**Background**

An operator of packaging lines runs many small servo axes and repairs them in its own workshop. Its motors are wired one by one to inverters in distant cabinets. It wants an integrated servo drive instead: motor, holding brake, absolute position sensor and inverter in one sealed unit, fed by one cable. This is a premium product: downtime costs the operator more than the purchase. Yearly volume is 4,000.

**Goals**

- Torque: 1.1 Nm continuous at standstill, 0.5 Nm at 6000 rpm (310 W), 3.5 Nm peak.
- Full speed on a 560 V DC bus. The unit must run from 250 to 700 V, more slowly on a low bus.
- Hold at least 2.5 Nm without power, and know its position within a turn at power-up.
- Bearing life of 20,000 h with 660 N across the middle of the shaft end at 1000 rpm, or 360 N at 6000 rpm, and a fifth of that load along it, either way.
- Wearing parts and electronics can be replaced with hand tools and a bench press.

**Constraints**

- Mounting: 70 mm square face, spigot 60 j6 x 2.5 mm, four M5 bolts. Machines have bolt circles of either 75 or 82 mm.
- Shaft end: 11 k6 x 23 mm, plain.
- At most 245 mm long behind the mounting face, 120 mm high and 3.5 kg.
- Units stand in a row at 90 mm centres, and each must be unplugged without moving its neighbour.
- The existing lever-locked hybrid plug carries the bus, 24 V, earth, two Ethernet ports and a hardwired enable. Removing the enable must remove torque without software. Bus contacts must be finger-safe when unplugged.
- IP65, 40 °C ambient, bolted to a metal frame, with no cooling air or coolant.

The maker has the usual means of the drives trade: machining, sheet metal, casting and moulding suppliers, winding, electronics assembly, painting and catalogue components.

## Design

**What the ratings ask of the air gap and the bearings**

The motor drives the shaft directly. With a 31 mm stator bore and a 33 mm stack, 1.1 Nm is an air-gap shear of 1.1 / (2π × 0.0155² × 0.033) = 22 kPa. That is reasonable for a magnet motor whose winding is potted to its case.

The side load acts 11.5 mm in front of the face. The bearing centres lie 16 and 137 mm behind it, so the front bearing carries 660 × 148.5 / 121 = 810 N and the rear one 150 N. A 6202, rated at about 7.6 kN, would last some 14,000 h at 1000 rpm. A 6203, at about 9.5 kN, reaches 27,000 h, so it goes in front. A 6001, at about 5.1 kN, is enough behind: it lasts over 100,000 h.

**Where the electronics fit in a crowded row**

The inverter and controller need about 11,000 mm² of board. Three places are possible.

- On the side, a compartment about 37 mm thick makes the unit 107 mm wide, against 90 mm centres.
- Behind the motor, which ends at 185 mm, the boards become four squares. At 9 mm each, with a 14 mm capacitor and a 20 mm socket, the length is about 255 mm. That is over the limit.
- On top, two long boards lie over the motor and the length stays at 219 mm.

I put them on top. The compartment overhangs the motor's rear, and the socket points down under it, so the cable leaves behind the motor.

**Nine separate teeth and a staggered rotor**

A one-piece stator ring would need a winding needle's lane of about 2 mm between coils. Separate teeth are wound in the open and leave only 0.44 mm between the liner flaps. Each tooth takes 128 turns of 0.4 mm wire, three teeth in series per phase. I estimate 1.1 Nm at 1.55 A and over 3.5 Nm at 5.7 A, to be tested.

A tooth has 66 sheets of M400-50A, so a year needs 2.4 million. That pays for a progressive die that also interlocks them. Glass-filled nylon caps and folded polyester liners insulate the winding.

Six poles and nine teeth cog 18 times a turn, once every 20 degrees. Two magnet rows 10 degrees apart largely cancel this. At 6000 rpm each 5.1 g magnet pulls outward with 26 N, which a 0.3 mm aramid wrap carries at 5 MPa of hoop stress, out of several hundred. The wrap clears the teeth by 0.45 mm.

**Brake beside the locating bearing**

The brake works over a 0.2 mm gap. Near the rear bearing, an aluminium case 60 K warmer would outgrow the steel shaft by 11e-6 × 121 × 60 = 0.08 mm, nearly half the gap. So the front bearing locates the rotor and the brake is screwed to the flange just behind it. Graded shims set the gap. The rear bearing floats against a wave spring.

The shaft is C45, turned and ground. Its worst bending section is the 11 mm end at the face: 660 × 11.5 / 131 mm³ = 58 MPa. Even three times that at the step's corner stays below the 250 MPa or so that C45 bears in rotating bending. A circlip passes an inward push to the front bearing, and a collar takes a pull through the brake hub and seal sleeve.

The shaft seal runs on a replaceable hardened sleeve behind the front bearing. The price is that this bearing stands outside the seal and relies on its own contact seals and stainless circlips.

**A case that is also the cooler**

At 1.55 A the copper loses about 3 × 1.55² × 5.4 Ω = 39 W cold, at 12 A/mm², and about 54 W with the winding at 120 °C. Epoxy carries heat from the coil heads into the housing, and the stator is shrunk in by 0.08 mm. At 85 °C the aluminium gives back about 0.045 mm, so the seat stays tight if bore and teeth together vary by less than the other 0.035 mm.

The housing is a 6063-T6 extrusion. A casting 161 mm long with 1 degree of draft would gain 2.8 mm of wall at one end. The extrusion's lower flutes give the mounting bolts a way in, and the upper ones are milled to 55 mm, far enough to bring the bolts in.

Flange, rear shield, rear cover, tray and lid are A380 die castings. At 4,000 a year their dies replace much milling of pockets and bosses. They need draft, and 0.5 mm of stock on machined faces. The flange's bolt holes are slotted between the 75 and 82 mm circles.

The inverter module is screwed to a machined pad in the tray. Soft pads lead processor and Ethernet switch heat into the grooved lid.

**Keeping 700 V apart from everything else**

The power board connects a 1200 V module, an 8 A fuse and a 900 V film capacitor. The control board stands 6 mm above it on spacers, with a barrier film beneath. A second film covers the tray floor round the module's pad. The socket's power pins sit 3.5 mm deep in 4.2 mm wells, which no finger enters. The enable feeds the gate drivers' supply and one of two brake switches directly, so its loss acts without the processor.

Brake, motor and encoder leads rise through three grommeted openings and end in keyed plugs. No lead moves in service.

**Building it, and opening it again**

1. The rear shield and wound stator go into the heated housing, and the winding is potted.
2. The core and balancing rings are pressed on the bare shaft. The magnets are bonded and wrapped, and the rotor is balanced.
3. Brake, sleeve and flange go on from the front. A mandrel in the shaft's rear leads this assembly past the teeth.
4. Encoder, rear cover, tray, boards, lid and window follow.

For a brake or bearing change, the lid comes off to free the brake and encoder plugs, then the rear cover and encoder, and the drive end comes out forwards. Brake and front bearing then come off without touching the magnets. Boards and socket are reached from the top.

**Check against the brief**

- Continuous torque at 40 °C without air: to be tested, at standstill and at 6000 rpm. This is the tightest point, given 12 A/mm². The path of the winding's and inverter's heat into the frame must be worked out first; if it falls short, the stack must grow into the 26 mm of length to spare.
- Peak torque: to be tested; over 3.5 Nm estimated.
- Speed: met on paper. At 0.71 Nm/A the motor generates about 365 V peak at 6000 rpm, below 560 V. On 250 V it stops short of about 4100 rpm.
- Bus range: missed, because of two plugs. Capacitor, fuse, module and socket are rated for 900, 1000, 1200 and 700 V, but the bus and motor plugs have no stated voltage rating. At 700 V they could arc and burn, so both pairs of plug and header must be types rated for at least 700 V DC. Still to be worked out are a motor plug that fits into the 6 mm under the control board, and the room on the power board, of which both pairs may take more. The range is then to be tested.
- Holding torque: met cold, 3 Nm against 2.5 Nm. Hot magnets pull less, so the brake's maker must state its torque at 85 °C; below 2.5 Nm, a larger brake is needed.
- Position at power-up: met by the single-turn absolute encoder.
- Bearing life: met by calculation at 1000 rpm, and at 6000 rpm with a push on the shaft, about 27,000 h. Met by calculation at 6000 rpm with a pull too, where the wave spring's force adds to the 72 N. A spring 0.4 mm thick would press with 64 N; the front bearing's equivalent load would be 0.56 × 442 + 1.95 × 136 = 513 N, and it would last about 18,000 h. So the spring is 0.35 mm thick and presses with 64 × (0.35 / 0.4)³ = 43 N at the same height: 0.56 × 442 + 2.04 × 115 = 482 N, or about 21,000 h. That is barely enough, and above about 49 N the life falls short, so the spread of the spring's force must still be checked. The rear bearing may run louder. Grease and seal lips are to be tested.
- Axial load: met; 132 N puts about 6 MPa on the circlip groove, and C45 yields above 300 MPa.
- Length: met, 219 of 245 mm. Height: met, 107.6 of 120 mm over the window's screw head.
- Mass: met, about 3.0 of 3.5 kg from the parts list.
- Row spacing: met. The open lever reaches 45 mm from the centreline, and the next motor's side is at 55 mm. Locked, the lever still stands nearly 3 mm proud of the 70 mm width.
- Mounting and shaft end: met, on both bolt circles. The short upper flutes call for an angled hex key.
- Plug functions and finger safety: met; three power pins take bus and earth, 12 signal ways the rest. Enable: to be tested; the circuit is laid out to act without the processor.
- IP65: to be tested.
- Repair: met for brake, bearings, encoder, socket and boards. An encoder that has been off must be aligned to the magnets again, and a new brake needs its shims gauged. A burnt winding costs the housing too, because it is potted in.
- Cost: not costed.

Other trade-offs remain. Rotor inertia is estimated at 0.44 kg cm², which costs some acceleration. The housing wall is only 1.5 mm between the front bore and the flutes. Round the stator it is 2 mm at its thinnest; the shrink fit stretches the wall with up to 90 MPa on average, and the peak there must be worked out before release. The socket lever covers one of the two upper rear-cover screws at each end of its travel, so it must be swung across between them. One screw holds the window, so its seal has to be soft foam.

The model below still has the unrated plugs. They hold up its release because of the fire risk.

design.py (build123d, millimetres) builds the pieces and their assembly, and ends with product, the parts list, where each made piece names the folder of its shop programs. Its other words: bodies: what moves as one, the first standing still; joins: how the copies of a body hold; joints: a tree, each at 0 in the pose drawn; holds_by: the pair that keeps a setting, or hand, or load; flexible: thin and springy; stops: copies that meet at the end of a range; cables: drawn only; order: each copy with the way it comes from, and how far; show: about six seconds of the product at work; stands: false if it is held, hung or bolted down; mounted: what a wall, door or bench holds; yearly: how many are made in a year; spec: the ratings, loads, sizes and flows of such a product; drives: what moves each axis; tools: tool points with their payload. Part 1 of 3:

FILE: design.py
"""Integrated servo motor, 70 mm flange: six-pole motor, holding brake, absolute encoder and inverter in one case.

x runs along the shaft from the flange face to the rear. Pieces on the shaft's axis are built along their own z,
and their stations (names ending in _S) are distances behind the flange face.
"""
import functools
import math

from build123d import *


# ---- Main sizes
SIZE = 70
HALF = SIZE / 2
AXIS_Z = HALF
LENGTH = 219
STOCK = 0.5  # on the machined faces of die castings
LEAD = 0.5  # lead-in chamfers
CAST_R = 0.8  # inside corners of die castings
PITCH = {3: 0.5, 4: 0.7}
CLEAR = {3: 3.4, 4: 4.5}
WASHER_D = 7  # ISO 7089 M3

# ---- Flange. Mounting face to IEC 60072: spigot 60 j6, holes on 82, slotted inward to 75
PLATE_T, PLATE_R = 8.5, 3
SPIGOT_D, SPIGOT_H = 60, 2.5
RECESS_D, RECESS_FLOOR_D = 54, 51
MOUNT_D, MOUNT_PCD, MOUNT_PCD_IN = 5.5, 82, 75
NECK_S = 20
FLANGE_DRAFT = 1
FLANGE_SCREW_R, FLANGE_SCREW_ANGLES = 36, (57, 147, 237, 327)
FLANGE_CBORE_D, FLANGE_CBORE_H = 6.2, 3.4
DOWEL_D, DOWEL_L, DOWEL_R, DOWEL_ANGLE = 2.5, 8, 35, 66  # clocks the flange
FRONT_BEARING, FRONT_BEARING_S = (17, 40, 12), 10  # 6203 with two contact seals and C3 clearance
FRONT_BEARING_END_S = FRONT_BEARING_S + FRONT_BEARING[2]
BORE_CLIP_T, BORE_CLIP_D, BORE_GROOVE_D, CLIP_BEVEL = 1.75, 42.5, 43.6, 15  # the bevel wedges the bearing against its shoulder, over 0.3 of tolerance
BORE_CLIP_S, BORE_GROOVE_END_S = FRONT_BEARING_S - BORE_CLIP_T, FRONT_BEARING_S + 0.3
RELIEF_D = 35  # keeps the shoulder off the bearing's seal
SEAL, SEAL_S = (22, 32, 5), 23  # two springless lips with grease between them; the bore in front of the bearing stays empty
PILOT_D, PILOT_END_S = 63, 29
PILOT_PLAY = 0.04
ORING_BORE, ORING_CORD, ORING_GROOVE_D, ORING_GROOVE_W = 60, 1.5, 60.6, 2.15
FRONT_ORING_S, REAR_ORING_S = 24, 178.5
FLANGE_POCKET = (22.8, 28.7, 3, 6.2)  # inner and outer radius, floor, width of the ribs
CORNER_CORE_R, CORNER_CORE_ANGLES, CORNER_CORE_D, CORNER_CORE_S = 34.6, (31, 121, 211, 301), 4.2, 5  # take the mass out of the neck's corners
STUD_S, STUD_TOP, STUD_SEAT, STUD_SEAT_D = 8, 81, 34.6, 10  # M4 earth stud

# ---- Housing
HOUSING_END_S = 181
BARREL_AT, BARREL_SAG, BARREL_R = 11.7, 2.5, 100
FLUTE, FLUTE_END_S = 23.5, 55
SCALLOP_D, SCALLOP_LIP, SCALLOP_END_S = 9, 30, 50  # room for the head of an ISO 4762 M5 on the inner bolt circle, and the angle at which it runs out
FLUTE_FLOOR_R, FLUTE_END_R = 2.286, 5  # the floor has the cutter's corner
SHOULDER_Z, DECK_Z = 71, 74.5
EXTRUDED_BORE_D = 58
STATOR_D, STACK_S, STACK_L = 62, 70, 33
STACK_MID_S, STACK_END_S = STACK_S + STACK_L / 2, STACK_S + STACK_L
SHIELD_D, SHIELD_S, SHIELD_STOP_S = 60, 135, 143
WAYS = [(49, 8, 8), (124, 9, 24), (170, 8, 16)]  # x, length, width in the tray: brake, motor and encoder leads
WAY_ROOM = 1  # the housing's ways are wider all round, for the grommets' lips
REAR_BORE_S = WAYS[2][0]  # ends in the middle of the encoder's cable way, so that the two meet square
TRAY_SCREWS = [(x, y) for x in (63, 148) for y in (-15, 15)]
TRAY_DOWELS = [(57, 8), (160, -13)]
CLOCK_PINS = [(STACK_S + 3, 30.2), (SHIELD_S + 1.8, 28)]  # station and radius of the tip: dowels from the deck that clock the stator and the rear shield
DECK_SEAL = [(41, 7, 8), (58, 20.4, 8), (177.8, 20.4, 8)]  # middle of the groove, inside the front lid screws
DECK_CORD, DECK_GROOVE = 2.5, (3.2, 1.95)  # width and depth: squeezed 22%, filled 79%

# ---- Rear shield and cover
REAR_BEARING, REAR_BEARING_S = (12, 28, 8), 133  # 6001 with C3 clearance
SHIELD_HUB_D, SHIELD_HUB_S, SHIELD_END_S, SHIELD_TAIL_D, SHIELD_HOLE_D = 36, 132, 146, 57, 20
SHIELD_POCKET = (18.5, 26, 142.5, 8)
SHIELD_SHRINK, SEAT_PLAY = 0.03, 0.025  # the cover's screws clamp the shield to its shoulder; the light fit closes the seat by 0.012 at most, so the bearing floats
SHIELD_NOTCH_R, CLOCK_SLOT = 27, DOWEL_D + 0.1
WAVE_GAP, WAVE_D, WAVE_GROOVE_D, WAVE_GROOVE_W = 1.6, (23.6, 28.4), 28.8, 2.65  # the wave spring is captive in its groove
COVER_T = 4
COVER_LIP_S, COVER_LIP_D, COVER_BOSS_S, COVER_BOSS_D = 175.5, 54, 177, 9
COVER_SCREW_R, COVER_SCREW_ANGLES = 24, (68, 112, 240, 300)  # the upper pair, which the lever uncovers in turn
COVER_DOWEL, COVER_DOWEL_H = (26, 30), 2
PRY_AT, PRY_W, PRY_H = [(31, 18, 0), (31, -18, 270)], 6, 1.5  # floor, offset and side of two notches for a screwdriver, outside the seal
COVER_CBORE_D, COVER_CBORE_H, BONDED_SEAL = 10, 1.5, (4.9, 8.6, 1)
ENCODER_SCREW_ANGLES = (0, 180)

# ---- Shaft and rotor. Shaft end to IEC 60072: 11 k6 x 23, centre hole DIN 332 M4
END_D, END_L = 11, 23
JOURNAL_FIT = 0.01  # m5 under the bearings
SLEEVE_L, COLLAR_D = 23, 22  # the seal's sleeve and the brake's hub are clamped between the front bearing and the collar
SHIM_D, SHIM_T = 24, 0.5  # DIN 988; the pair is picked from a gauge reading and adds up to 1, which sets the brake's gap
HUB_S, HUB_D, HUB_L = FRONT_BEARING_END_S + SLEEVE_L + SHIM_T, 25, 13
COLLAR_S = HUB_S + HUB_L + SHIM_T
KEY_W, KEY_L, KEY_DEPTH = 5, 10, 3  # DIN 6885 A
SHAFT_CLIP_T, SHAFT_GROOVE_D, SHAFT_GROOVE_W = 1, 16.2, 1.1  # DIN 471; it takes a push on the shaft's end into the bearing
SHAFT_CLIP_S = FRONT_BEARING_S - SHAFT_CLIP_T
CORE_BORE, CORE_D, CORE_PRESS = 15, 23, 0.03  # holds 70 Nm at the least
WAIST_D, TAIL_D, SHAFT_END_S = 14.5, 11.6, 145
TAPER_D, TAPER_L = 6.5, 6  # the encoder's 1:3 taper
POLES, MAGNET_T, MAGNET_ARC, BOND = 6, 3.2, 56, 0.05
MAGNET_ROWS, STAGGER = 2, 10  # the rows stand half a period of the cogging apart, which leaves 0.02 Nm of it
MAGNET_L = STACK_L / MAGNET_ROWS
WRAP_T = 0.3
BALANCE_D, BALANCE_T, BALANCE_EDGE = 28, 3, 0.3
CAP_D, CAP_L, CAP_WALL, CAP_RIM_D, CAP_RIM_T, CAP_KEY_W, CAP_KEY_R = 13.2, 26, 1.2, 18, 1.8, 6, 8.2

# ---- Stator: nine teeth, 128 turns of 0.4 wire each, three in series a phase, in star; 1.1 Nm at 1.55 A, over 3.5 Nm at 5.7 A
TEETH, SHEET = 9, 0.5
SHEETS = round(STACK_L / SHEET)
TOOTH_PITCH = 360 / TEETH
SHRINK = 0.08  # still tight with the housing at 85 C
STATOR_BORE_D, TOOTH_W, SHOE_X, YOKE_X, SHOE_TIP = 31, 7.2, 17, 25.8, (15.9, 4.6)
TONGUE_AT, TONGUE_R = 29.2, 0.8
PEG_AT, PEG_HOLE_D, PEG_D, PEG_L = 28.4, 1.6, 1.5, 3
GRIP_W, GRIP_H = CLOCK_SLOT, 1  # held here for winding; the top tooth's groove takes a dowel
INTERLOCKS, INTERLOCK_D, INTERLOCK_H = (19.5, 23.5), 1.6, 0.25
LINER_T, LINER_LAP, LINER_FLAPS = 0.25, 2, (2.8, 5.2)  # it laps the caps at both ends, and its flaps lie over the coil from the shoe and from the yoke
LINER_L, SLOT_GAP = STACK_L + 2 * LINER_LAP, 0.44  # between the flaps of two neighbours
CROWN_R = 1.2
CAP_FLOOR, CAP_INNER, CAP_OUTER = LINER_LAP + CROWN_R, (15.8, 4.8, 6.7), (27.2, 5.4, 9.7)  # walls: reach, half width, height
COIL_BUILD = (1.9, 4.8)  # thickness of the winding at the shoe and at the yoke
COIL_LEADS = [(23.2, -2.5), (23.2, 2.5)]
RING_D, RING_BORE, RING_T = 59.4, 54.6, 2
LINK_S = STACK_S + STACK_L + CAP_OUTER[2]
LINK_D, LINK_BORE = 58, 32
PHASE_PADS = [(-5.5, 18.4), (0, 19.2), (5.5, 18.4)]
LEAD_HOLE_D, PHASE_HOLE_D = 0.8, 1.4
SENSOR_AT, SENSOR_ANGLE, SENSOR_PAD_R = 25, 30, 20
POTTING_S, POTTING_END_S = STACK_S - CAP_OUTER[2] - 1.5, LINK_S + 4.2
PHASE_LEAD_D, SENSOR_LEAD_D, BRAKE_LEAD_D, ENCODER_LEAD_D, SENSOR_LEAD_Y = 1.7, 1.4, 2, 3, 9.5

# ---- Brake and encoder, to catalogue sizes
BRAKE_S, BRAKE_FACE_S, BRAKE_GAP = 28, 48, 0.2
BRAKE_FLANGE_D, BRAKE_FLANGE_T, BRAKE_D, BRAKE_BORE = 59, 3, 45, 26
BRAKE_SCREW_R, BRAKE_SCREW_ANGLES = 26, (0, 90, 180, 270)
ARMATURE_T, FLAT_SPRING_T = 3, 0.3
ENCODER_D, ENCODER_S, ENCODER_L, ENCODER_SCREW_S, TETHER_T = 36.5, 149, 30, 173, 0.4

# ---- Tray and lid
TRAY_X, SEAM_Z, CORNER_R, CASE_DRAFT = 37, 85, 2.5, 1.5
SKIRT_Y, SKIRT_Z = 31, SHOULDER_Z + 0.2
TRAY_WALL, LID_WALL, LID_ROOF, BOSS_D = 4.6, 4, 2.5, 11
FLOOR_Z = 78
OVERHANG_Z, OVERHANG_FLOOR_Z, EAR_Z = 78, 80.5, 76.5
LID_GASKET_T, SQUEEZE, LIP_W = 1.5, 0.2, 1.2
REBATE_Z = SEAM_Z - LID_GASKET_T * (1 - SQUEEZE)
LID_Z, LID_EDGE_R = 101, 1
NOSE_X, NOSE_DROP, BROW_Y, CHEEK_X, CHEEK_DROP = 84, 2.4, 22, 72, 6
PANEL, PANEL_H = [(94, 21), (102, 27.5), (184, 27.5), (207, 20)], 0.8
GROOVE_X, GROOVE_GAP, GROOVE_W, GROOVE_PITCH, GROOVE_DEPTH = (119.5, 204), (152, 167), 4.4, 8.3, 1.3
FRONT_SCREWS = [(45.5, -19.5), (45.5, 19.5)]
MID_SCREWS = [(154, -28), (154, 28)]
REAR_SCREWS = [(214, -30), (214, 30)]
LID_SCREWS = FRONT_SCREWS + MID_SCREWS + REAR_SCREWS
FRONT_SEAT_Z, SEAT_Z, LID_CBORE_D = 96, 89.5, 8.2
SWELL_D = 13.8  # the bosses of the middle screws show through the lid's sides
NOTCH_X, NOTCH_Y = 209.5, 25.5
WINDOW_X, WINDOW_L, WINDOW_W, WINDOW_H, WINDOW_WALL = 101, 23, 38, 3.7, 3.4
WINDOW_RIM, WINDOW_SCREW = 3.4, (97, 5)
WINDOW_GASKET_T, WINDOW_SEAT_Z, WINDOW_BOSS_Z = 1.5, LID_Z + 1, 95  # soft closed-cell silicone foam, which the one screw squeezes 33% with 22 N
WINDOW_KEY, WINDOW_KEY_Z, WINDOW_PLAY = (5, 1.6), 99, 0.2  # length and thickness of two angle ribs that key the window in the lid
LAMPS = [(95, -13), (95, -8), (95, 13), (99.5, 13)]
PIPE_D, PIPE_END_Z = 2, 95.5  # light pipes down to the lamps

# ---- Electronics
BOARD_T, BOARD_W, BOARD_X = 1.6, 59, 57
POWER_Z, POWER_END_X, SPACER_H, CONTROL_END_X = REBATE_Z, 172, 6, 141
CONTROL_Z = POWER_Z + BOARD_T + SPACER_H
SPACERS = [(x, y) for x in (61, 137) for y in (-25.5, 25.5)]
POWER_SCREW, EARTH_SCREW = (159.5, 0), (176, -23)
BOARD_WINDOW = (124.5, 11, 26)
MODULE, MODULE_AT, MODULE_Z, MODULE_HOLES = (36, 22.7, 3.1), (90, 0), 80, 32
MODULE_SCREW_WAY, MODULE_PAD_W = 7.6, 17  # the pad is narrower than the module, to keep 4 mm from its pins
MODULE_SCREWS = [(MODULE_AT[0] + side * MODULE_HOLES / 2, MODULE_AT[1]) for side in (-1, 1)]
MODULE_PINS = ([(x, 14) for x in (16.2, 14.4, 10, 8.2, 3.8, 2)] + [(-2.8 - 1.35 * k, 14 + 2 * (k % 2)) for k in range(11)]
               + [(x, -14) for x in (-16, -13, -10, -3, 3, 9, 15)])
PROCESSOR, PROCESSOR_AT = (14, 14, 1.5), (79, 0)
SWITCH, SWITCH_AT = (8, 8, 0.9), (107, -3)
TRANSFORMER, TRANSFORMERS_AT, TRANSFORMER_POCKET = (10, 13, 5.7), [(126.4, -13.8), (126.4, 0.4)], 0.8
CAPACITOR, CAPACITOR_X, CAPACITOR_PITCH = (24.5, 31.5, 14), POWER_END_X + 0.5, 27.5  # lies on the floor of the overhang, behind the power board
CAPACITOR_PINS = [(POWER_END_X - 3.5, side * CAPACITOR_PITCH / 2) for side in (-1, 1)]
FUSE, FUSE_X, FUSE_PITCH = (6.6, 32), 152.6, 37
FUSE_PINS = [(FUSE_X, side * FUSE_PITCH / 2) for side in (-1, 1)]
WIRE_D, WIRE_HOLE_D = 0.8, 1.1
THERMAL_PAD_W, THERMAL_PAD_T, PAD_SQUEEZE, PAD_SEAT_H = 13, 2, 0.4, 0.9  # soft gap filler
DAMPER_X, DAMPER_Y = 160.3, -13.5  # the bus's damping resistor
PEDESTAL_L, PEDESTAL_W = 8.5, 10  # takes the damper's heat from a self-adhesive, insulating pad under the power board
PEDESTAL_Z = POWER_Z - THERMAL_PAD_T + PAD_SQUEEZE
RIBBON_Y = 0.3
FILM_T = 0.25
POWER_TOP, CONTROL_TOP = POWER_Z + BOARD_T, CONTROL_Z + BOARD_T
# Pads under the lid: middle, width, and the top of the part. Two cool the processor and the switch, the third holds the capacitor down
PADS = [(PROCESSOR_AT, THERMAL_PAD_W, CONTROL_TOP + PROCESSOR[2]), (SWITCH_AT, SWITCH[0], CONTROL_TOP + SWITCH[2]), ((187, 0), THERMAL_PAD_W, OVERHANG_FLOOR_Z + CAPACITOR[2])]
# Header and plug: mouth (x, y), way that it faces, board's top, then width, depth and height of the header, and the plug's length outside
CONNECTORS = {
    "motor": ((139, 0), 180, POWER_TOP, (18.6, 9.9, 4.8, 7)),
    "bus": ((POWER_END_X, 23), 0, POWER_TOP, (12.6, 9.9, 4.8, 7)),
    "sensor": ((135, 14), 180, POWER_TOP, (7, 4.1, 4.2, 3)),
    "brake": ((BOARD_X + 1, -10), 180, CONTROL_TOP, (5.8, 4.1, 4.2, 3)),
    "encoder": ((CONTROL_END_X - 1, 11), 0, CONTROL_TOP, (13.2, 4.1, 4.2, 3)),
    "network": ((CONTROL_END_X - 1, -9), 0, CONTROL_TOP, (18.2, 4.1, 4.2, 3)),
}

# ---- Hybrid socket with its locking lever
SOCKET_X, SOCKET_L, SOCKET_W, SOCKET_FLANGE_Z, SOCKET_END_Z = 203.5, 20, 44, 70.5, 62
SOCKET_NECK, SOCKET_TOP_Z, SOCKET_SCREW_Y, SOCKET_THREAD = (11, 22), 82, 15, 6.5
SOCKET_CORD, SOCKET_GROOVE, SOCKET_SEAL_INSET = 2, (2.7, 1.55), 2.2  # squeezed 22%, filled 75%
SOCKET_SCREWS = [(SOCKET_X, -SOCKET_SCREW_Y), (SOCKET_X, SOCKET_SCREW_Y)]
PIN_PITCH, PIN_WELL_D, PIN_SUNK = 6, 4.2, 3.5  # each power pin stands in a well that no finger enters (IPXXB)
SOCKET_DIMPLE = (13, 74.5)
# Without a plug the lever hangs idle, as drawn. Swung up against the tray it lets the plug in, and 20 degrees back it locks, with its grip beside the plug's hood
LEVER_LOCKED, LEVER_OPEN = 80, 100
PIVOT, PIVOT_D, PIVOT_EYE, CHEEK_T, STOP_D, STOP_Y = (3.5, 73.5), 3, 3, 2, 2, -17
LEVER_SIDE = [(0.5, 44.5, 1), (-10, 42, 1), (-13, 48), (-22, 72.8, 1.5)]  # y, z
LEVER_GRIP = [(-15, 53.5), (-13, 48), (-19, 36.5, 0.5), (-16.6, 35.2, 0.5), (-10.3, 47), (-12.6, 54)]
HOOK_R, HOOK_W, HOOK_SEAT, HOOK_TIP = 9.8, 5, 208, 194  # a slot round the pivot for the 4 mm peg of the cable's plug, and the angles of its end and mouth
DETENT_AT, DETENT_R, DETENT_H = 199, 1.2, 0.3  # the peg snaps over it, so that no pull on the cable turns the lever


# ---- Plane geometry
def polar(r, angle):
    return r * math.cos(math.radians(angle)), r * math.sin(math.radians(angle))


def turn(point, angle):
    x, y, *rest = point
    c, s = polar(1, angle)
    return (x * c - y * s, x * s + y * c, *rest)


def both_sides(points):
    """A closed outline from its half on +y, listed from front to rear."""
    return [(x, -y, *r) for x, y, *r in points] + points[::-1]


def corners(points):
    """For each corner (x, y[, radius]) of a closed outline: where its arc starts and ends, its centre, and whether it turns left."""
    out = []
    for before, corner, after in zip(points[-1:] + points, points, points[1:] + points[:1]):
        p, radius = complex(*corner[:2]), corner[2] if len(corner) > 2 else 0
        a, b = p - complex(*before[:2]), complex(*after[:2]) - p
        a, b = a / abs(a), b / abs(b)
        bend = math.atan2((b / a).imag, (b / a).real)
        reach = radius * math.tan(abs(bend) / 2)
        centre = p - a * reach + a * 1j * math.copysign(radius, bend)
        out.append((*[(q.real, q.imag) for q in (p - a * reach, p + b * reach, centre)], bend > 0))
    return out


def outline(points, plane=Plane.XY):
    """A sketch from corners (x, y[, radius])."""
    path = corners(list(points))
    with BuildSketch(plane) as sketch:
        with BuildLine():
            for (start, end, centre, left), following in zip(path, path[1:] + path[:1]):
                if start != end:
                    RadiusArc(start, end, math.dist(start, centre) * (-1 if left else 1))
                if math.dist(end, following[0]) > 1e-6:
                    Line(end, following[0])
        make_face()
    return sketch.sketch


def oblong(x0, x1, half, r=0):
    return both_sides([(x0, half, r), (x1, half, r)])


def level(z):
    return Plane.XY.offset(z)


def revolved(profile):
    """A solid of revolution about z from corners (radius, z[, fillet])."""
    with BuildPart() as part:
        revolve(outline(profile, Plane.XZ), axis=Axis.Z)
    return part.part


def tube(bore, d, z0, z1):
    return revolved([(bore / 2, z0), (d / 2, z0), (d / 2, z1), (bore / 2, z1)])


def drilled(d, depth):
    """A drilled hole from z = 0 down, with the drill's point below its depth."""
    return revolved([(0, 0), (0, -depth - 0.3 * d), (d / 2, -depth), (d / 2, 0)])


def tapped(m, depth):
    """A blind tapped hole from z = 0 down, drilled two pitches deeper."""
    core, drill = m - PITCH[m], depth + 2 * PITCH[m]
    return revolved([(0, 0), (0, -drill - 0.3 * core), (core / 2, -drill), (core / 2, -depth), (m / 2, -depth), (m / 2, 0)])


def cones(points, d, mouth, end, draft=2.5):
    """Cored holes, d across at their mouth."""
    with BuildPart() as part:
        with Locations(*points):
            add(revolved([(0, mouth), (d / 2, mouth), (d / 2 - abs(end - mouth) * math.tan(math.radians(draft)), end), (0, end)]))
    return part.part


def groove(path, z, width, depth):
    """A groove from z down, with its middle on a closed outline."""
    with BuildPart() as part:
        for grow, mode in ((width / 2, Mode.ADD), (-width / 2, Mode.SUBTRACT)):
            with BuildSketch(level(z)):
                add(outline(path))
                offset(amount=grow)
            extrude(amount=-depth, mode=mode)
    return part.part


def laid_o_ring(path, floor, cord):
    wire = outline(path, level(floor + cord / 2)).wire()
    with BuildPart() as part:
        with BuildSketch(Plane(wire @ 0, z_dir=wire % 0)):
            Circle(cord / 2)
        sweep(path=wire)
    return part.part


def spots(points, z):
    return [(x, y, z) for x, y in points]


def bolt_circle(r, angles):
    return [polar(r, a) for a in angles]


OVER = Rot(180, 0, 0)
THREAD_DEPTH = {"flange": 9.5, "brake": 6.5, "stud": 7.5, "tray": 7.6, "earth": 5.8, "board": 5.2, "lid": 7.6, "centre": 10, "encoder": 13.5}


BOLT_IN = polar(MOUNT_PCD_IN / 2, 45)
WAIST = HALF - BARREL_SAG


def flute():
    """The upper right flute of the motor's section, anticlockwise, scalloped round the mounting bolt."""
    r, half = SCALLOP_D / 2, (45 + SCALLOP_LIP) / 2
    x, y = (a + b for a, b in zip(BOLT_IN, polar(r / math.cos(math.radians(half)), 225 + half)))
    lip = x + (FLUTE - y) / math.tan(math.radians(SCALLOP_LIP))
    return [(lip, FLUTE, 2), (x, y, r), (y, x, r), (FLUTE, lip, 2)]


def lower_section():
    """The barrelled lower half of the motor's section, anticlockwise from the left."""
    quarter = [(HALF, BARREL_AT, BARREL_R), (WAIST, FLUTE, 1), *flute(), (FLUTE, WAIST, 1), (BARREL_AT, HALF, BARREL_R)]
    return [turn(p, angle) for angle in (180, 270) for p in quarter]


def motor_section(right, crease=3):
    """The whole section: barrelled up to a crease at the height of the flutes, then through these corners of its upper right."""
    right = [(HALF, BARREL_AT, BARREL_R), (WAIST, FLUTE, crease), *right]
    return right + [(-x, y, r) for x, y, r in right[::-1]] + lower_section()


def kidneys(pocket, mouth, ribs, corner, draft):
    """Cored pockets between ribs that lie at those angles."""
    inner, outer, floor, rib = pocket
    with BuildPart() as part:
        with BuildSketch(level(mouth)) as sketch:
            Circle(outer)
            Circle(inner, mode=Mode.SUBTRACT)
            for angle in ribs:
                with Locations(polar(HALF / 2, angle)):
                    Rectangle(HALF, rib, rotation=angle, mode=Mode.SUBTRACT)
            fillet(sketch.vertices(), corner)
        extrude(amount=floor - mouth, taper=draft)
        fillet(part.edges().group_by(Axis.Z)[0 if floor < mouth else -1], CAST_R)
    return part.part


# ---- Motor case
def mounting_slots(z, width):
    with BuildSketch(level(z)) as sketch:
        with PolarLocations((MOUNT_PCD + MOUNT_PCD_IN) / 4, 4, 45):
            SlotCenterToCenter((MOUNT_PCD - MOUNT_PCD_IN) / 2, width)
    return sketch.sketch


@functools.cache
def flange_casting():
    bore, seal, shoulder = FRONT_BEARING[1] / 2, SEAL[1] / 2, FRONT_BEARING_END_S
    front, back = -SPIGOT_H - STOCK, PILOT_END_S + STOCK
    neck = motor_section([*flute(), (FLUTE, HALF, 1)], crease=1)
    with BuildPart() as part:
        extrude(outline(oblong(-HALF, HALF, HALF, PLATE_R), level(-STOCK)), PLATE_T + STOCK, taper=FLANGE_DRAFT)
        extrude(outline(neck, level(-STOCK)), NECK_S + 2 * STOCK, taper=FLANGE_DRAFT)
        add(revolved([(0, front), (SPIGOT_D / 2 + 0.4, front), (SPIGOT_D / 2 + 0.6, -STOCK), (SPIGOT_D / 2, 0), (SPIGOT_D / 2, NECK_S),
                      (PILOT_D / 2 + 0.7, NECK_S), (PILOT_D / 2 + 0.4, back), (0, back)]))
        add(revolved([(0, front), (RECESS_D / 2 - STOCK, front), (RECESS_FLOOR_D / 2 - STOCK, -STOCK), (bore - 0.3, -STOCK), (bore - 1, shoulder - STOCK, 1),
                      (seal - 0.3, shoulder - STOCK), (seal - 0.8, back), (0, back)]), mode=Mode.SUBTRACT)
        add(kidneys(FLANGE_POCKET, back, BRAKE_SCREW_ANGLES, 2, 1.1), mode=Mode.SUBTRACT)
        extrude(mounting_slots(-STOCK, MOUNT_D + 0.3), PLATE_T + STOCK, taper=FLANGE_DRAFT, mode=Mode.SUBTRACT)
        add(cones(bolt_circle(CORNER_CORE_R, CORNER_CORE_ANGLES), CORNER_CORE_D, NECK_S + STOCK, CORNER_CORE_S), mode=Mode.SUBTRACT)
        screws = bolt_circle(FLANGE_SCREW_R, FLANGE_SCREW_ANGLES)
        add(cones(screws, CLEAR[3] - 0.05, NECK_S + STOCK, 0, 1), mode=Mode.SUBTRACT)
        add(cones(screws, FLANGE_CBORE_D - 0.6, -STOCK, FLANGE_CBORE_H - 0.3), mode=Mode.SUBTRACT)
    return part.part


def pilot_profile(face, end, middle):
    """A turned pilot with its O-ring groove, from its shoulder to its end."""
    r, way = (PILOT_D - PILOT_PLAY) / 2, math.copysign(1, end - face)
    near, far = middle - way * ORING_GROOVE_W / 2, middle + way * ORING_GROOVE_W / 2
    return [(r, face), (r, near), (ORING_GROOVE_D / 2, near), (ORING_GROOVE_D / 2, far), (r, far), (r, end - way * LEAD), (r - LEAD, end)]


def clip_bevel(r):
    """A point (radius, station) on the cone that the bore's circlip shares with its groove."""
    return r, BORE_CLIP_S + (r - FRONT_BEARING[1] / 2) * math.tan(math.radians(CLIP_BEVEL))


def make_flange():
    bore, seal, shoulder = FRONT_BEARING[1] / 2, SEAL[1] / 2, FRONT_BEARING_END_S
    turned = [(SIZE, 0), (SIZE, NECK_S), *pilot_profile(NECK_S, PILOT_END_S, FRONT_ORING_S), (BRAKE_FLANGE_D / 2 + 0.3, PILOT_END_S), (BRAKE_FLANGE_D / 2, PILOT_END_S - 0.3),
              (BRAKE_FLANGE_D / 2, BRAKE_S), (seal + LEAD, BRAKE_S), (seal, BRAKE_S - LEAD), (seal, shoulder + STOCK), (RELIEF_D / 2, shoulder + STOCK), (RELIEF_D / 2, shoulder), (bore, shoulder),
              (bore, BORE_GROOVE_END_S), (BORE_GROOVE_D / 2, BORE_GROOVE_END_S), clip_bevel(BORE_GROOVE_D / 2), clip_bevel(bore), (bore, LEAD), (bore + LEAD, 0),
              (RECESS_FLOOR_D / 2, 0), (RECESS_D / 2, -SPIGOT_H), (SPIGOT_D / 2 - LEAD, -SPIGOT_H), (SPIGOT_D / 2, LEAD - SPIGOT_H), (SPIGOT_D / 2, 0)]
    with BuildPart() as part:
        add(flange_casting())
        add(revolved(turned), mode=Mode.INTERSECT)
        with Locations(*bolt_circle(FLANGE_SCREW_R, FLANGE_SCREW_ANGLES)):
            add(tube(0, CLEAR[3], 0, NECK_S), mode=Mode.SUBTRACT)
            add(tube(0, FLANGE_CBORE_D, 0, FLANGE_CBORE_H), mode=Mode.SUBTRACT)
        with Locations((*polar(DOWEL_R, DOWEL_ANGLE), NECK_S)):
            add(drilled(DOWEL_D + 0.1, DOWEL_L / 2 + 1), mode=Mode.SUBTRACT)
        with Locations(*spots(bolt_circle(BRAKE_SCREW_R, BRAKE_SCREW_ANGLES), BRAKE_S)):
            add(tapped(3, THREAD_DEPTH["brake"]), mode=Mode.SUBTRACT)
        with Locations(Pos(0, STUD_SEAT, STUD_S) * Rot(-90, 0, 0)):
            add(tube(0, STUD_SEAT_D, 0, 1), mode=Mode.SUBTRACT)
            add(tapped(4, THREAD_DEPTH["stud"]), mode=Mode.SUBTRACT)
    return part.part


def housing_section(stock=0.0):
    """The extruded profile; with stock, before deck and shoulders are milled."""
    shoulder, deck = SHOULDER_Z - AXIS_Z + stock, DECK_Z - AXIS_Z + stock
    return motor_section([(WAIST, shoulder, stock), (FLUTE, shoulder, stock), (FLUTE, deck, stock)])


def way_outline(x, length, width, grow=0.0):
    return oblong(x - length / 2 - grow, x + length / 2 + grow, width / 2 + grow, 4 + grow)


# Seats of the flange's pilot, the stator and the rear shield, bored from the front, and of the cover, from the rear
FRONT_BORE = [(PILOT_D / 2 + 0.4, NECK_S), (PILOT_D / 2, NECK_S + 1), (PILOT_D / 2, STACK_S - 2), (STATOR_D / 2, STACK_S - 1), (STATOR_D / 2, STACK_END_S), (SHIELD_D / 2 + 0.2, STACK_END_S),
              (SHIELD_D / 2 + 0.2, SHIELD_S - 1), (SHIELD_D / 2, SHIELD_S), (SHIELD_D / 2, SHIELD_STOP_S), (EXTRUDED_BORE_D / 2, SHIELD_STOP_S)]
REAR_BORE = [(PILOT_D / 2 + 0.4, HOUSING_END_S), (PILOT_D / 2, HOUSING_END_S - 1), (PILOT_D / 2, REAR_BORE_S), (EXTRUDED_BORE_D / 2, REAR_BORE_S)]


def make_housing():
    deck = DECK_Z - AXIS_Z
    top = Plane((0, deck, 0), x_dir=(0, 0, 1), z_dir=(0, 1, 0))  # x along the motor, y across it
    with BuildPart() as part:
        extrude(outline(housing_section(), level(NECK_S)), HOUSING_END_S - NECK_S)
        add(revolved([(0, NECK_S), *FRONT_BORE, *REAR_BORE[::-1], (0, HOUSING_END_S)]), mode=Mode.SUBTRACT)
        # room for the upper mounting bolts
        with BuildPart(mode=Mode.PRIVATE) as flutes:
            for side in (-1, 1):
                extrude(outline([(0, side * FLUTE), (FLUTE_END_S, side * FLUTE, FLUTE_END_R), (FLUTE_END_S, side * SIZE), (0, side * SIZE)], top), FLUTE - deck, dir=(0, 1, 0))
            floor = flutes.edges().group_by(Axis.Y)[0]
            fillet([e for e in floor if 0 < e.center().Z and abs(e.center().X) < SIZE], FLUTE_FLOOR_R)
        add(flutes.part, mode=Mode.SUBTRACT)
        with Locations(*[Pos(side * BOLT_IN[0], BOLT_IN[1], NECK_S) * OVER for side in (-1, 1)]):
            add(drilled(SCALLOP_D, SCALLOP_END_S - NECK_S), mode=Mode.SUBTRACT)
        # ramp from the flange's neck up to the deck
        extrude(outline([(HALF, NECK_S), (deck, NECK_S + deck - HALF), (deck, NECK_S)], Plane.YZ), HALF, both=True, mode=Mode.SUBTRACT)
        for way in WAYS:
            extrude(outline(way_outline(*way, WAY_ROOM), top), -20, mode=Mode.SUBTRACT)
        with Locations(top.location):
            add(groove(both_sides(DECK_SEAL), 0, *DECK_GROOVE), mode=Mode.SUBTRACT)
        with Locations(*[top.location * Pos(x, y) for x, y in TRAY_DOWELS]):
            add(drilled(DOWEL_D, DOWEL_L / 2 + 2), mode=Mode.SUBTRACT)
        with Locations(*[top.location * Pos(x, 0) for x, _ in CLOCK_PINS]):
            add(tube(0, DOWEL_D, -HALF / 2, 0), mode=Mode.SUBTRACT)
        with Locations(*[top.location * Pos(x, y) for x, y in TRAY_SCREWS]):
            add(tapped(4, THREAD_DEPTH["tray"]), mode=Mode.SUBTRACT)
        with Locations(*[Pos(x, y, NECK_S) * OVER for x, y in bolt_circle(FLANGE_SCREW_R, FLANGE_SCREW_ANGLES)]):
            add(tapped(3, THREAD_DEPTH["flange"]), mode=Mode.SUBTRACT)
        with Locations(Pos(*polar(DOWEL_R, DOWEL_ANGLE), NECK_S) * OVER):
            add(drilled(DOWEL_D, DOWEL_L / 2 + 1), mode=Mode.SUBTRACT)
        with Locations((*COVER_DOWEL, HOUSING_END_S)):
            add(drilled(DOWEL_D, DOWEL_L - COVER_DOWEL_H + 1), mode=Mode.SUBTRACT)
    return part.part


@functools.cache
def shield_casting():
    seat, floor = REAR_BEARING[1] / 2, REAR_BEARING_S + REAR_BEARING[2] + WAVE_GAP
    front, back = SHIELD_HUB_S - STOCK, SHIELD_END_S + STOCK
    with BuildPart() as part:
        add(revolved([(seat - 0.3, front), (SHIELD_HUB_D / 2 - 0.6, front), (SHIELD_HUB_D / 2 - 0.4, SHIELD_S, 0.8), (SHIELD_D / 2 + 0.4, SHIELD_S), (SHIELD_D / 2 + 0.7, back),
                      (SHIELD_HOLE_D / 2 - 0.7, back), (SHIELD_HOLE_D / 2 - 0.3, floor - STOCK), (seat - 0.9, floor - STOCK, 0.8)]))
        add(kidneys(SHIELD_POCKET, SHIELD_S, COVER_SCREW_ANGLES + ENCODER_SCREW_ANGLES, 1.5, 3.5), mode=Mode.SUBTRACT)
    return part.part


SHIELD_NOTCH = [turn(p, 90) for p in both_sides([(SHIELD_NOTCH_R, CLOCK_SLOT / 2, CLOCK_SLOT / 2), (HALF, CLOCK_SLOT / 2)])]


def make_rear_shield():
    seat, floor, rim = (REAR_BEARING[1] + SEAT_PLAY) / 2, REAR_BEARING_S + REAR_BEARING[2] + WAVE_GAP, (SHIELD_D + SHIELD_SHRINK) / 2
    with BuildPart() as part:
        add(shield_casting())
        add(revolved([(seat + LEAD, SHIELD_HUB_S), (rim, SHIELD_HUB_S), (rim, SHIELD_STOP_S - LEAD), (rim - 0.3, SHIELD_STOP_S), (SHIELD_TAIL_D / 2, SHIELD_STOP_S), (SHIELD_TAIL_D / 2, SHIELD_END_S),
                      (SHIELD_HOLE_D / 2, SHIELD_END_S), (SHIELD_HOLE_D / 2, floor), (seat, floor), (seat, SHIELD_HUB_S + LEAD)]), mode=Mode.INTERSECT)
        add(tube(0, WAVE_GROOVE_D, floor - WAVE_GROOVE_W, floor), mode=Mode.SUBTRACT)
        extrude(outline(SHIELD_NOTCH, level(SHIELD_S)), SHIELD_END_S - SHIELD_S, mode=Mode.SUBTRACT)
        for m, angles in ((4, COVER_SCREW_ANGLES), (3, ENCODER_SCREW_ANGLES)):
            with Locations(*bolt_circle(COVER_SCREW_R, angles)):
                add(tube(0, m, SHIELD_S, SHIELD_END_S), mode=Mode.SUBTRACT)
    return part.part


def pry_notches(grow=0.0):
    with BuildPart() as part:
        for floor, y, side in PRY_AT:
            notch = [turn((px, py + y, r), side) for px, py, r in oblong(floor - grow, HALF + 3, PRY_W / 2 + grow, 1)]
            extrude(outline(notch, level(HOUSING_END_S - 1)), PRY_H + 1 + grow, taper=5)
    return part.part


@functools.cache
def cover_casting():
    face, back, lip = HOUSING_END_S - STOCK, HOUSING_END_S + COVER_T, COVER_LIP_S - STOCK
    with BuildPart() as part:
        extrude(outline(motor_section([(WAIST, SHOULDER_Z - AXIS_Z, 2)]), level(face)), back - face, taper=2)
        fillet(part.edges().group_by(Axis.Z)[-1], 0.7)
        add(pry_notches(), mode=Mode.SUBTRACT)
        add(revolved([(COVER_LIP_D / 2, lip), (PILOT_D / 2 + 0.4, lip), (PILOT_D / 2 + 0.7, face), (PILOT_D / 2, back - 1), (0, back - 1), (0, HOUSING_END_S + 1), (COVER_LIP_D / 2 - 0.5, HOUSING_END_S + 1)]))
        add(revolved([(0, lip), (COVER_LIP_D / 2, lip), (COVER_LIP_D / 2 - 0.5, HOUSING_END_S, 0.8), (0, HOUSING_END_S)]), mode=Mode.SUBTRACT)
        add(bosses(bolt_circle(COVER_SCREW_R, COVER_SCREW_ANGLES), COVER_BOSS_D, HOUSING_END_S, COVER_BOSS_S))
        with BuildSketch(level(back)):
            with Locations(*bolt_circle(COVER_SCREW_R, COVER_SCREW_ANGLES)):
                Circle(COVER_CBORE_D / 2)
        extrude(amount=-COVER_CBORE_H, taper=10, mode=Mode.SUBTRACT)
    return part.part


def make_rear_cover():
    back = HOUSING_END_S + COVER_T
    with BuildPart() as part:
        add(cover_casting())
        add(revolved([(0, back + 1), (SIZE, back + 1), (SIZE, HOUSING_END_S), *pilot_profile(HOUSING_END_S, COVER_LIP_S, REAR_ORING_S), (0, COVER_LIP_S)]), mode=Mode.INTERSECT)
        with Locations(*bolt_circle(COVER_SCREW_R, COVER_SCREW_ANGLES)):
            add(tube(0, CLEAR[4], COVER_LIP_S, back), mode=Mode.SUBTRACT)
        with Locations((*COVER_DOWEL, HOUSING_END_S)):
            add(tube(0, DOWEL_D + 0.1, 0, COVER_DOWEL_H + 0.3), mode=Mode.SUBTRACT)
    return part.part


# ---- Rotor
def shaft_steps():
    """Diameter and end station of each length of the shaft, from the front."""
    return [(END_D + JOURNAL_FIT, 0), (FRONT_BEARING[0] + JOURNAL_FIT, COLLAR_S), (COLLAR_D, STACK_S - BALANCE_T),
            (CORE_BORE + CORE_PRESS, STACK_S + STACK_L + BALANCE_T + 1), (WAIST_D, REAR_BEARING_S), (REAR_BEARING[0] + JOURNAL_FIT, REAR_BEARING_S + REAR_BEARING[2] + 1), (TAIL_D, SHAFT_END_S)]


def shaft_profile(steps):
    """Corners (radius, station) of the stepped shaft. High shoulders are chamfered, and the lowest are the lead-in cones of press seats."""
    points, start = [], -END_L
    for before, (d, end), after in zip([0] + [s[0] for s in steps], steps, [s[0] for s in steps[1:]] + [0]):
        points += [(d / 2 - LEAD, start), (d / 2, start + LEAD)] if d - before > 4 * LEAD else [(d / 2, start)]
        points += [(d / 2, end - LEAD), (d / 2 - LEAD, end)] if d - after > 4 * LEAD else [(d / 2, end - 1 if 0 < d - after < 1.5 * LEAD else end)]
        start = end
    return points


KEY_S, KEY_FLOOR = HUB_S + HUB_L / 2, FRONT_BEARING[0] / 2 - KEY_DEPTH
SHAFT_GROOVE_S = (SHAFT_CLIP_S, SHAFT_CLIP_S + SHAFT_GROOVE_W)


def make_shaft():
    small = TAPER_D - TAPER_L / 3
    with BuildPart() as part:
        add(revolved([(0, -END_L), *shaft_profile(shaft_steps()), (0, SHAFT_END_S)]))
        add(tube(SHAFT_GROOVE_D, COLLAR_D, *SHAFT_GROOVE_S), mode=Mode.SUBTRACT)
        with BuildSketch(Plane((0, KEY_FLOOR, KEY_S), x_dir=(0, 0, 1), z_dir=(0, 1, 0))):
            SlotOverall(KEY_L, KEY_W)
        extrude(amount=KEY_W, mode=Mode.SUBTRACT)
        with Locations(Pos(0, 0, -END_L) * OVER):
            add(tapped(4, THREAD_DEPTH["centre"]), mode=Mode.SUBTRACT)
            add(revolved([(0, 0), (3, 0), (0, -3 / math.tan(math.radians(30)))]), mode=Mode.SUBTRACT)
        with Locations((0, 0, SHAFT_END_S)):
            add(tapped(3, THREAD_DEPTH["encoder"]), mode=Mode.SUBTRACT)
            add(revolved([(0, 0), (TAPER_D / 2, 0), (small / 2, -TAPER_L), (small / 2, -TAPER_L - 1), (0, -TAPER_L - 1 - 0.3 * small)]), mode=Mode.SUBTRACT)
    return part.part


def sleeve(d, length, edge):
    r = CORE_BORE / 2
    return [(r + edge, 0), (d / 2 - edge, 0), (d / 2, edge), (d / 2, length - edge), (d / 2 - edge, length), (r + edge, length), (r, length - edge), (r, edge)]


def make_rotor_core():
    return revolved(sleeve(CORE_D, STACK_L, LEAD))


def make_balancing_ring():
    return revolved(sleeve(BALANCE_D, BALANCE_T, BALANCE_EDGE))


def make_magnet():
    inner = CORE_D / 2 + BOND
    with BuildPart() as part:
        revolve(outline([(inner, 0), (inner + MAGNET_T, 0), (inner + MAGNET_T, MAGNET_L), (inner, MAGNET_L)], Plane.XZ), Axis.Z, MAGNET_ARC)
    return part.part


MAGNET_PLACES = [(STACK_S + row * MAGNET_L, k * 360 / POLES + row * STAGGER) for row in range(MAGNET_ROWS) for k in range(POLES)]


def make_rotor_wrap():
    bore = CORE_D + 2 * (BOND + MAGNET_T)
    return tube(bore, bore + 2 * WRAP_T, 0, STACK_L)


def make_shaft_cap():
    """Open end at z = 0, with a pocket for the key of the keyed version."""
    with BuildPart() as part:
        with BuildSketch():
            Circle(CAP_D / 2 + 0.25)
            with Locations((0, -CAP_KEY_R / 2)):
                RectangleRounded(CAP_KEY_W + 0.5, CAP_KEY_R + 0.5, 1.6)
        extrude(amount=CAP_L, taper=0.7)
        fillet(part.edges().group_by(Axis.Z)[-1], 1.1)
        add(revolved([(0, 0), (CAP_RIM_D / 2, 0), (CAP_RIM_D / 2 - 0.1, CAP_RIM_T, 0.8), (0, CAP_RIM_T)]))
        add(revolved([(0, 0), (END_D / 2 + LEAD, 0), (END_D / 2, 1), (END_D / 2 - 0.24, CAP_L - CAP_WALL, 0.6), (0, CAP_L - CAP_WALL)]), mode=Mode.SUBTRACT)
        extrude(outline([(x, y - (CAP_KEY_R - CAP_WALL) / 2, r) for x, y, r in oblong(-2, 2, (CAP_KEY_R - CAP_WALL) / 2 + 0.2, 0.6)]), CAP_L - CAP_WALL - 0.6, taper=0.7, mode=Mode.SUBTRACT)
    return part.part


# ---- Stator. A tooth lies along x, with its yoke outside
def tooth_section():
    half, edge = TOOTH_PITCH / 2, (STATOR_D + SHRINK) / 2
    slot = [(SHOE_X, TOOTH_W / 2, 0.25), (YOKE_X, TOOTH_W / 2, 0.25), (YOKE_X, HALF), (0, HALF), (0, SHOE_TIP[1]), (*SHOE_TIP, 0.3)]
    with BuildSketch() as sketch:
        Circle(edge)
        Circle(STATOR_BORE_D / 2, mode=Mode.SUBTRACT)
        Polygon((0, 0), polar(SIZE, -half), polar(SIZE, half), align=None, mode=Mode.INTERSECT)
        for side in (-1, 1):
            add(outline([(x, side * y, *r) for x, y, *r in slot]), mode=Mode.SUBTRACT)
        with Locations(polar(TONGUE_AT, half)):
            Circle(TONGUE_R)
        with Locations(polar(TONGUE_AT, -half)):
            Circle(TONGUE_R + 0.02, mode=Mode.SUBTRACT)
        with Locations((edge, 0)):
            RectangleRounded(2 * GRIP_H, GRIP_W, 0.25, mode=Mode.SUBTRACT)
    return sketch.sketch


def make_lamination():
    with BuildPart() as part:
        extrude(tooth_section(), SHEET)
        with Locations((PEG_AT, 0)):
            add(tube(0, PEG_HOLE_D, 0, SHEET), mode=Mode.SUBTRACT)
        with Locations(*[(x, 0) for x in INTERLOCKS]):
            add(tube(0, INTERLOCK_D, SHEET, SHEET + INTERLOCK_H))
            add(tube(0, INTERLOCK_D, 0, INTERLOCK_H), mode=Mode.SUBTRACT)
    return part.part


def liner_fold(inset=0.0):
    """The line that the liner's outside follows, or a line inside it: from the flap at the shoe, along the tooth's flank, to the flap at the yoke."""
    half, radius = math.radians(TOOTH_PITCH / 2), 2 * LINER_T - inset

    def flank(x):
        return x, x * math.tan(half) - (SLOT_GAP / 2 + inset) / math.cos(half)

    shoe, yoke, y, slant = SHOE_X + inset, YOKE_X - inset, TOOTH_W / 2 + inset, inset * math.sin(half)
    first, last = SHOE_X + LINER_FLAPS[0] * math.cos(half) + slant, YOKE_X - LINER_FLAPS[1] * math.cos(half) + slant
    return [flank(first), (*flank(shoe), radius), (shoe, y, radius), (yoke, y, radius), (*flank(yoke), radius), flank(last)]


def make_slot_liner():
    with BuildPart() as part:
        extrude(outline(liner_fold() + liner_fold(LINER_T)[::-1]), LINER_L / 2, both=True)
    return part.part


WINDING_X = (SHOE_X + LINER_T + 0.1, YOKE_X - LINER_T - 0.1)
WINDING_Y = TOOTH_W / 2 + LINER_T
COIL_LEAD_END = STACK_L / 2 + CAP_OUTER[2] + BOARD_T + 0.6


@functools.cache
def make_tooth_cap():
    """As wide as the tooth, so that it nests between the ends of both liners."""
    half = TOOTH_W / 2
    with BuildPart() as part:
        extrude(outline([(-half, 0), (half, 0), (half - 0.05, CAP_FLOOR, CROWN_R), (0.05 - half, CAP_FLOOR, CROWN_R)], Plane.YZ.offset(SHOE_X - 0.5)), YOKE_X - SHOE_X + 1)
        extrude(outline(oblong(CAP_INNER[0], SHOE_X, CAP_INNER[1], 0.3)), CAP_INNER[2], taper=0.6)
        with BuildSketch():
            Circle(CAP_OUTER[0])
            add(outline(oblong(YOKE_X, HALF, CAP_OUTER[1])), mode=Mode.INTERSECT)
        extrude(amount=CAP_OUTER[2], taper=0.6)
        # cored out over the interlocks
        extrude(outline(oblong(SHOE_X + 0.8, YOKE_X - 0.8, half - 1.4, 0.6)), CAP_FLOOR - 1.4, taper=2, mode=Mode.SUBTRACT)
    return part.part


def winding_body(play=0.0):
    """The outside of a coil, about the middle of the stack."""
    with BuildPart() as part:
        for x, build in zip((WINDING_X[0] - play, WINDING_X[1] + play), COIL_BUILD):
            with BuildSketch(Plane.YZ.offset(x)):
                RectangleRounded(2 * (WINDING_Y + build), STACK_L + 2 * (CAP_FLOOR + build), build + CROWN_R)
        loft(ruled=True)
    return part.part


def make_coil():
    with BuildPart() as part:
        add(winding_body())
        with BuildSketch(Plane.YZ):
            RectangleRounded(2 * WINDING_Y, STACK_L + 2 * CAP_FLOOR, CROWN_R)
        extrude(amount=HALF, mode=Mode.SUBTRACT)
        with Locations(*COIL_LEADS):
            add(tube(0, 0.6, STACK_L / 2 + CAP_FLOOR + 1, COIL_LEAD_END))
    return part.part


TOOTH_ANGLES = [90 + k * TOOTH_PITCH for k in range(TEETH)]


@functools.cache
def make_retaining_ring():
    with BuildPart() as part:
        add(revolved([(RING_BORE / 2, 0), (RING_D / 2, 0), (RING_D / 2 - 0.05, RING_T, 0.4), (RING_BORE / 2 + 0.05, RING_T, 0.4)]))
        with Locations(*bolt_circle(PEG_AT, TOOTH_ANGLES)):
            add(revolved([(0, 0), (PEG_D / 2, 0), (PEG_D / 2, 0.4 - PEG_L), (PEG_D / 2 - 0.3, -PEG_L), (0, -PEG_L)]))
    return part.part


SENSOR_LEADS = [polar(SENSOR_AT + side * 0.9, SENSOR_ANGLE) for side in (-1, 1)]
SENSOR_PADS = [turn((SENSOR_PAD_R, side * 1.1), SENSOR_ANGLE) for side in (-1, 1)]
LINK_LEADS = [turn(p, a) for a in TOOTH_ANGLES for p in COIL_LEADS]


def make_thermistor():
    with BuildPart() as part:
        extrude(outline(oblong(-1.4, 1.4, 0.9, 0.8), level(-3.5)), 3)
        with GridLocations(1.8, 0, 2, 1):
            add(tube(0, 0.5, -1, BOARD_T + 0.6))
    return part.part


def make_link_board():
    with BuildPart() as part:
        add(tube(LINK_BORE, LINK_D, 0, BOARD_T))
        with Locations(*LINK_LEADS, *SENSOR_LEADS, *SENSOR_PADS):
            Hole(LEAD_HOLE_D / 2)
        with Locations(*PHASE_PADS):
            Hole(PHASE_HOLE_D / 2)
    return part.part

def make_potting():
    """Resin round both coil heads, through the slots, and over the link board, where it insulates the links and holds the leads."""
    end, middle, bore = STACK_S + STACK_L, STACK_S + STACK_L / 2, STATOR_BORE_D / 2
    with BuildPart() as part:
        add(revolved([(bore, POTTING_S), (PILOT_D / 2, POTTING_S), (PILOT_D / 2, STACK_S - 2), (STATOR_D / 2, STACK_S - 1), (STATOR_D / 2, STACK_S), (bore, STACK_S)]))
        add(tube(2 * bore, SHIELD_D + 0.4, end, POTTING_END_S))
        add(tube(LINK_BORE, LINK_D, LINK_S, LINK_S + BOARD_T), mode=Mode.SUBTRACT)
        with PolarLocations(0, TEETH, TOOTH_ANGLES[0] + TOOTH_PITCH / 2):
            with Locations((0, 0, STACK_S)):
                with Locations(((bore + YOKE_X) / 2 + 0.5, 0)):
                    Box(YOKE_X - bore, SLOT_GAP - 0.1, STACK_L, align=(Align.CENTER, Align.CENTER, Align.MIN))
        for z0, z1 in ((STACK_S - RING_T, STACK_S), (end, end + RING_T)):
            add(tube(RING_BORE - 0.4, RING_D, z0, z1), mode=Mode.SUBTRACT)
        with BuildPart(mode=Mode.PRIVATE) as wound:
            add(winding_body())
            for (x0, x1), (_, half, height) in (((CAP_INNER[0], WINDING_X[0]), CAP_INNER), ((WINDING_X[1], CAP_OUTER[0]), CAP_OUTER)):
                extrude(outline(oblong(x0, x1, half)), STACK_L / 2 + height, both=True)
            _, shoe, _, _, yoke, _ = liner_fold()
            extrude(outline(both_sides([shoe[:2], yoke[:2]])), LINER_L / 2, both=True)
            with Locations(*COIL_LEADS):
                add(tube(0, 0.6, 0, COIL_LEAD_END))
        with Locations(*[Pos(0, 0, middle) * Rot(0, 0, a) for a in TOOTH_ANGLES]):
            add(wound.part, mode=Mode.SUBTRACT)
        with Locations(Rot(0, 0, SENSOR_ANGLE) * Pos(SENSOR_AT, 0, LINK_S)):
            add(make_thermistor(), mode=Mode.SUBTRACT)
        for pads in (PHASE_PADS, SENSOR_PADS):  # the leads' soldered ends
            xs, ys = zip(*pads)
            with Locations(((max(xs) + min(xs)) / 2, (max(ys) + min(ys)) / 2, LINK_S + 1.1)):
                Box(max(xs) - min(xs) + 2.6, max(ys) - min(ys) + 2.6, 4.8, mode=Mode.SUBTRACT)
        for d, points in ((PHASE_LEAD_D, PHASE_PADS), (SENSOR_LEAD_D, [polar(SENSOR_PAD_R, SENSOR_ANGLE)])):
            with Locations(*points):
                add(tube(0, d, LINK_S, POTTING_END_S), mode=Mode.SUBTRACT)
    return part.part


# ---- Tray and lid, in the product's frame
def case_outline(inset=0.0, r=CORNER_R):
    return oblong(TRAY_X + inset, LENGTH - inset, HALF - inset, r)


def room_outline(wall, boss):
    """The inside of tray, lid or gasket: it keeps wall from the outside, and boss from the middle of each lid screw."""
    (front_x, front_y), (mid_x, mid_y), (rear_x, rear_y) = FRONT_SCREWS[1], MID_SCREWS[1], REAR_SCREWS[1]
    side, end, r = HALF - wall, LENGTH - wall, boss - 0.6
    return both_sides([(TRAY_X + wall, front_y - boss, 1.5), (front_x + boss, front_y - boss, r), (front_x + boss, front_y + boss, r), (TRAY_X + wall, front_y + boss, 1.5), (TRAY_X + wall, side, 2),
                       (mid_x - boss, side, 1.5), (mid_x - boss, mid_y - boss, r), (mid_x + boss, mid_y - boss, r), (mid_x + boss, side, 1.5),
                       (rear_x - boss - 2, side, 1.5), (rear_x - boss - 2, rear_y - boss - 2, r), (end, rear_y - boss - 2, 1.5)])


def rebate_outline(play=0.0):
    """The seat of the lid's gasket, inside the lip and clear of the rear screws."""
    inset, x, y = LIP_W + play, NOTCH_X + 1 - play, NOTCH_Y + 1 - play
    return both_sides([(TRAY_X + inset, HALF - inset, 3.3), (x, HALF - inset, 3.3), (x, y, 3), (LENGTH - inset, y, 3.3)])


def bosses(points, d, z0, z1, taper=3, blend=CAST_R):
    """Drafted bosses, blended into a wall at z0, d across at their end z1."""
    root, sunk = d / 2 + abs(z1 - z0) * math.tan(math.radians(taper)), z0 - math.copysign(0.4, z1 - z0)
    with BuildPart() as part:
        with Locations(*points):
            add(revolved([(0, sunk), (root + 1.2 * blend, sunk), (root + 1.2 * blend, z0), (root, z0, blend), (d / 2, z1), (0, z1)]))
    return part.part


def rim_edges(body, way):
    """Where the walls of a body under construction meet its top (way 1) or its bottom (-1)."""
    walls = [e for f in body.faces() if abs(f.normal_at().Z) < 0.1 for e in f.edges()]
    return [e for f in body.faces() if f.normal_at().Z * way > 0.5 for e in f.edges() if e in walls]


LAND_Y = FLUTE + 0.5
BOARD_BOSSES = SPACERS + [POWER_SCREW]
MODULE_PAD = oblong(MODULE_AT[0] - MODULE[0] / 2 - 2.5, MODULE_AT[0] + MODULE[0] / 2 + 2.5, MODULE_PAD_W / 2, 2)
PEDESTAL = [(x, y + DAMPER_Y, r) for x, y, r in oblong(DAMPER_X - PEDESTAL_L / 2, DAMPER_X + PEDESTAL_L / 2, PEDESTAL_W / 2, 1.5)]


@functools.cache
def tray_casting():
    top, bottom, roof, step = SEAM_Z + STOCK, SKIRT_Z - STOCK, DECK_Z + 0.6, HOUSING_END_S
    with BuildPart() as part:
        extrude(outline(case_outline(), level(top)), bottom - top, taper=CASE_DRAFT)
        # underside: a channel between the skirts, and the overhang with an ear under each rear screw
        extrude(outline(oblong(0, step + 5, SKIRT_Y + 0.3), level(bottom)), roof - bottom, taper=4, mode=Mode.SUBTRACT)
        extrude(outline(oblong(step, 2 * LENGTH, SIZE), level(bottom)), EAR_Z - bottom, taper=3, mode=Mode.SUBTRACT)
        extrude(outline(both_sides([(step + 0.3, SIZE), (NOTCH_X, SIZE), (NOTCH_X, NOTCH_Y, 4), (2 * LENGTH, NOTCH_Y)]), level(EAR_Z)), OVERHANG_Z - EAR_Z, taper=3, mode=Mode.SUBTRACT)
        extrude(outline(oblong(TRAY_X + 0.6, step - 0.2, LAND_Y, 2), level(roof)), DECK_Z - STOCK - roof, taper=5)
        add(cones([(px, py + math.copysign(0.6, py)) for px, py in MID_SCREWS], 8.4, roof + 0.5, SHOULDER_Z + 1, 3))
        # inside
        with BuildPart(mode=Mode.PRIVATE) as room:
            extrude(outline(room_outline(TRAY_WALL - 0.2, BOSS_D / 2 - 0.5), level(top)), FLOOR_Z - top, taper=3)
            extrude(outline([(step - 5, FLOOR_Z), (LENGTH, FLOOR_Z), (LENGTH, OVERHANG_FLOOR_Z), (step - 2, OVERHANG_FLOOR_Z)], Plane.XZ), HALF, both=True, mode=Mode.SUBTRACT)
            fillet(rim_edges(room, -1), CAST_R)
        add(room.part, mode=Mode.SUBTRACT)
        add(bosses(BOARD_BOSSES, 7, FLOOR_Z, POWER_Z + STOCK))
        for x, y in SPACERS:  # webs to the wall
            extrude(outline([(px, py + math.copysign(3.5, y) + y, r) for px, py, r in oblong(x - 2.5, x + 2.5, 3, 1)], level(FLOOR_Z)), POWER_Z + STOCK - FLOOR_Z, taper=3)
        extrude(outline(MODULE_PAD, level(FLOOR_Z)), MODULE_Z + STOCK - FLOOR_Z, taper=5)
        extrude(outline(PEDESTAL, level(FLOOR_Z)), PEDESTAL_Z + STOCK - FLOOR_Z, taper=3)
        fillet(part.edges(Select.LAST).group_by(Axis.Z)[0], CAST_R)
        add(bosses([EARTH_SCREW], 9, FLOOR_Z, POWER_Z + STOCK))
        add(cones(LID_SCREWS + [EARTH_SCREW], 3.1, top, FLOOR_Z, 3), mode=Mode.SUBTRACT)
        for way in WAYS:
            extrude(outline(way_outline(*way), level(bottom)), FLOOR_Z - bottom, mode=Mode.SUBTRACT)
        extrude(outline(socket_neck(0.2), level(OVERHANG_Z)), OVERHANG_FLOOR_Z - OVERHANG_Z, mode=Mode.SUBTRACT)
    return part.part


def socket_neck(play=0.0):
    return oblong(SOCKET_X - SOCKET_NECK[0] / 2 - play, SOCKET_X + SOCKET_NECK[0] / 2 + play, SOCKET_NECK[1] / 2 + play, 2)
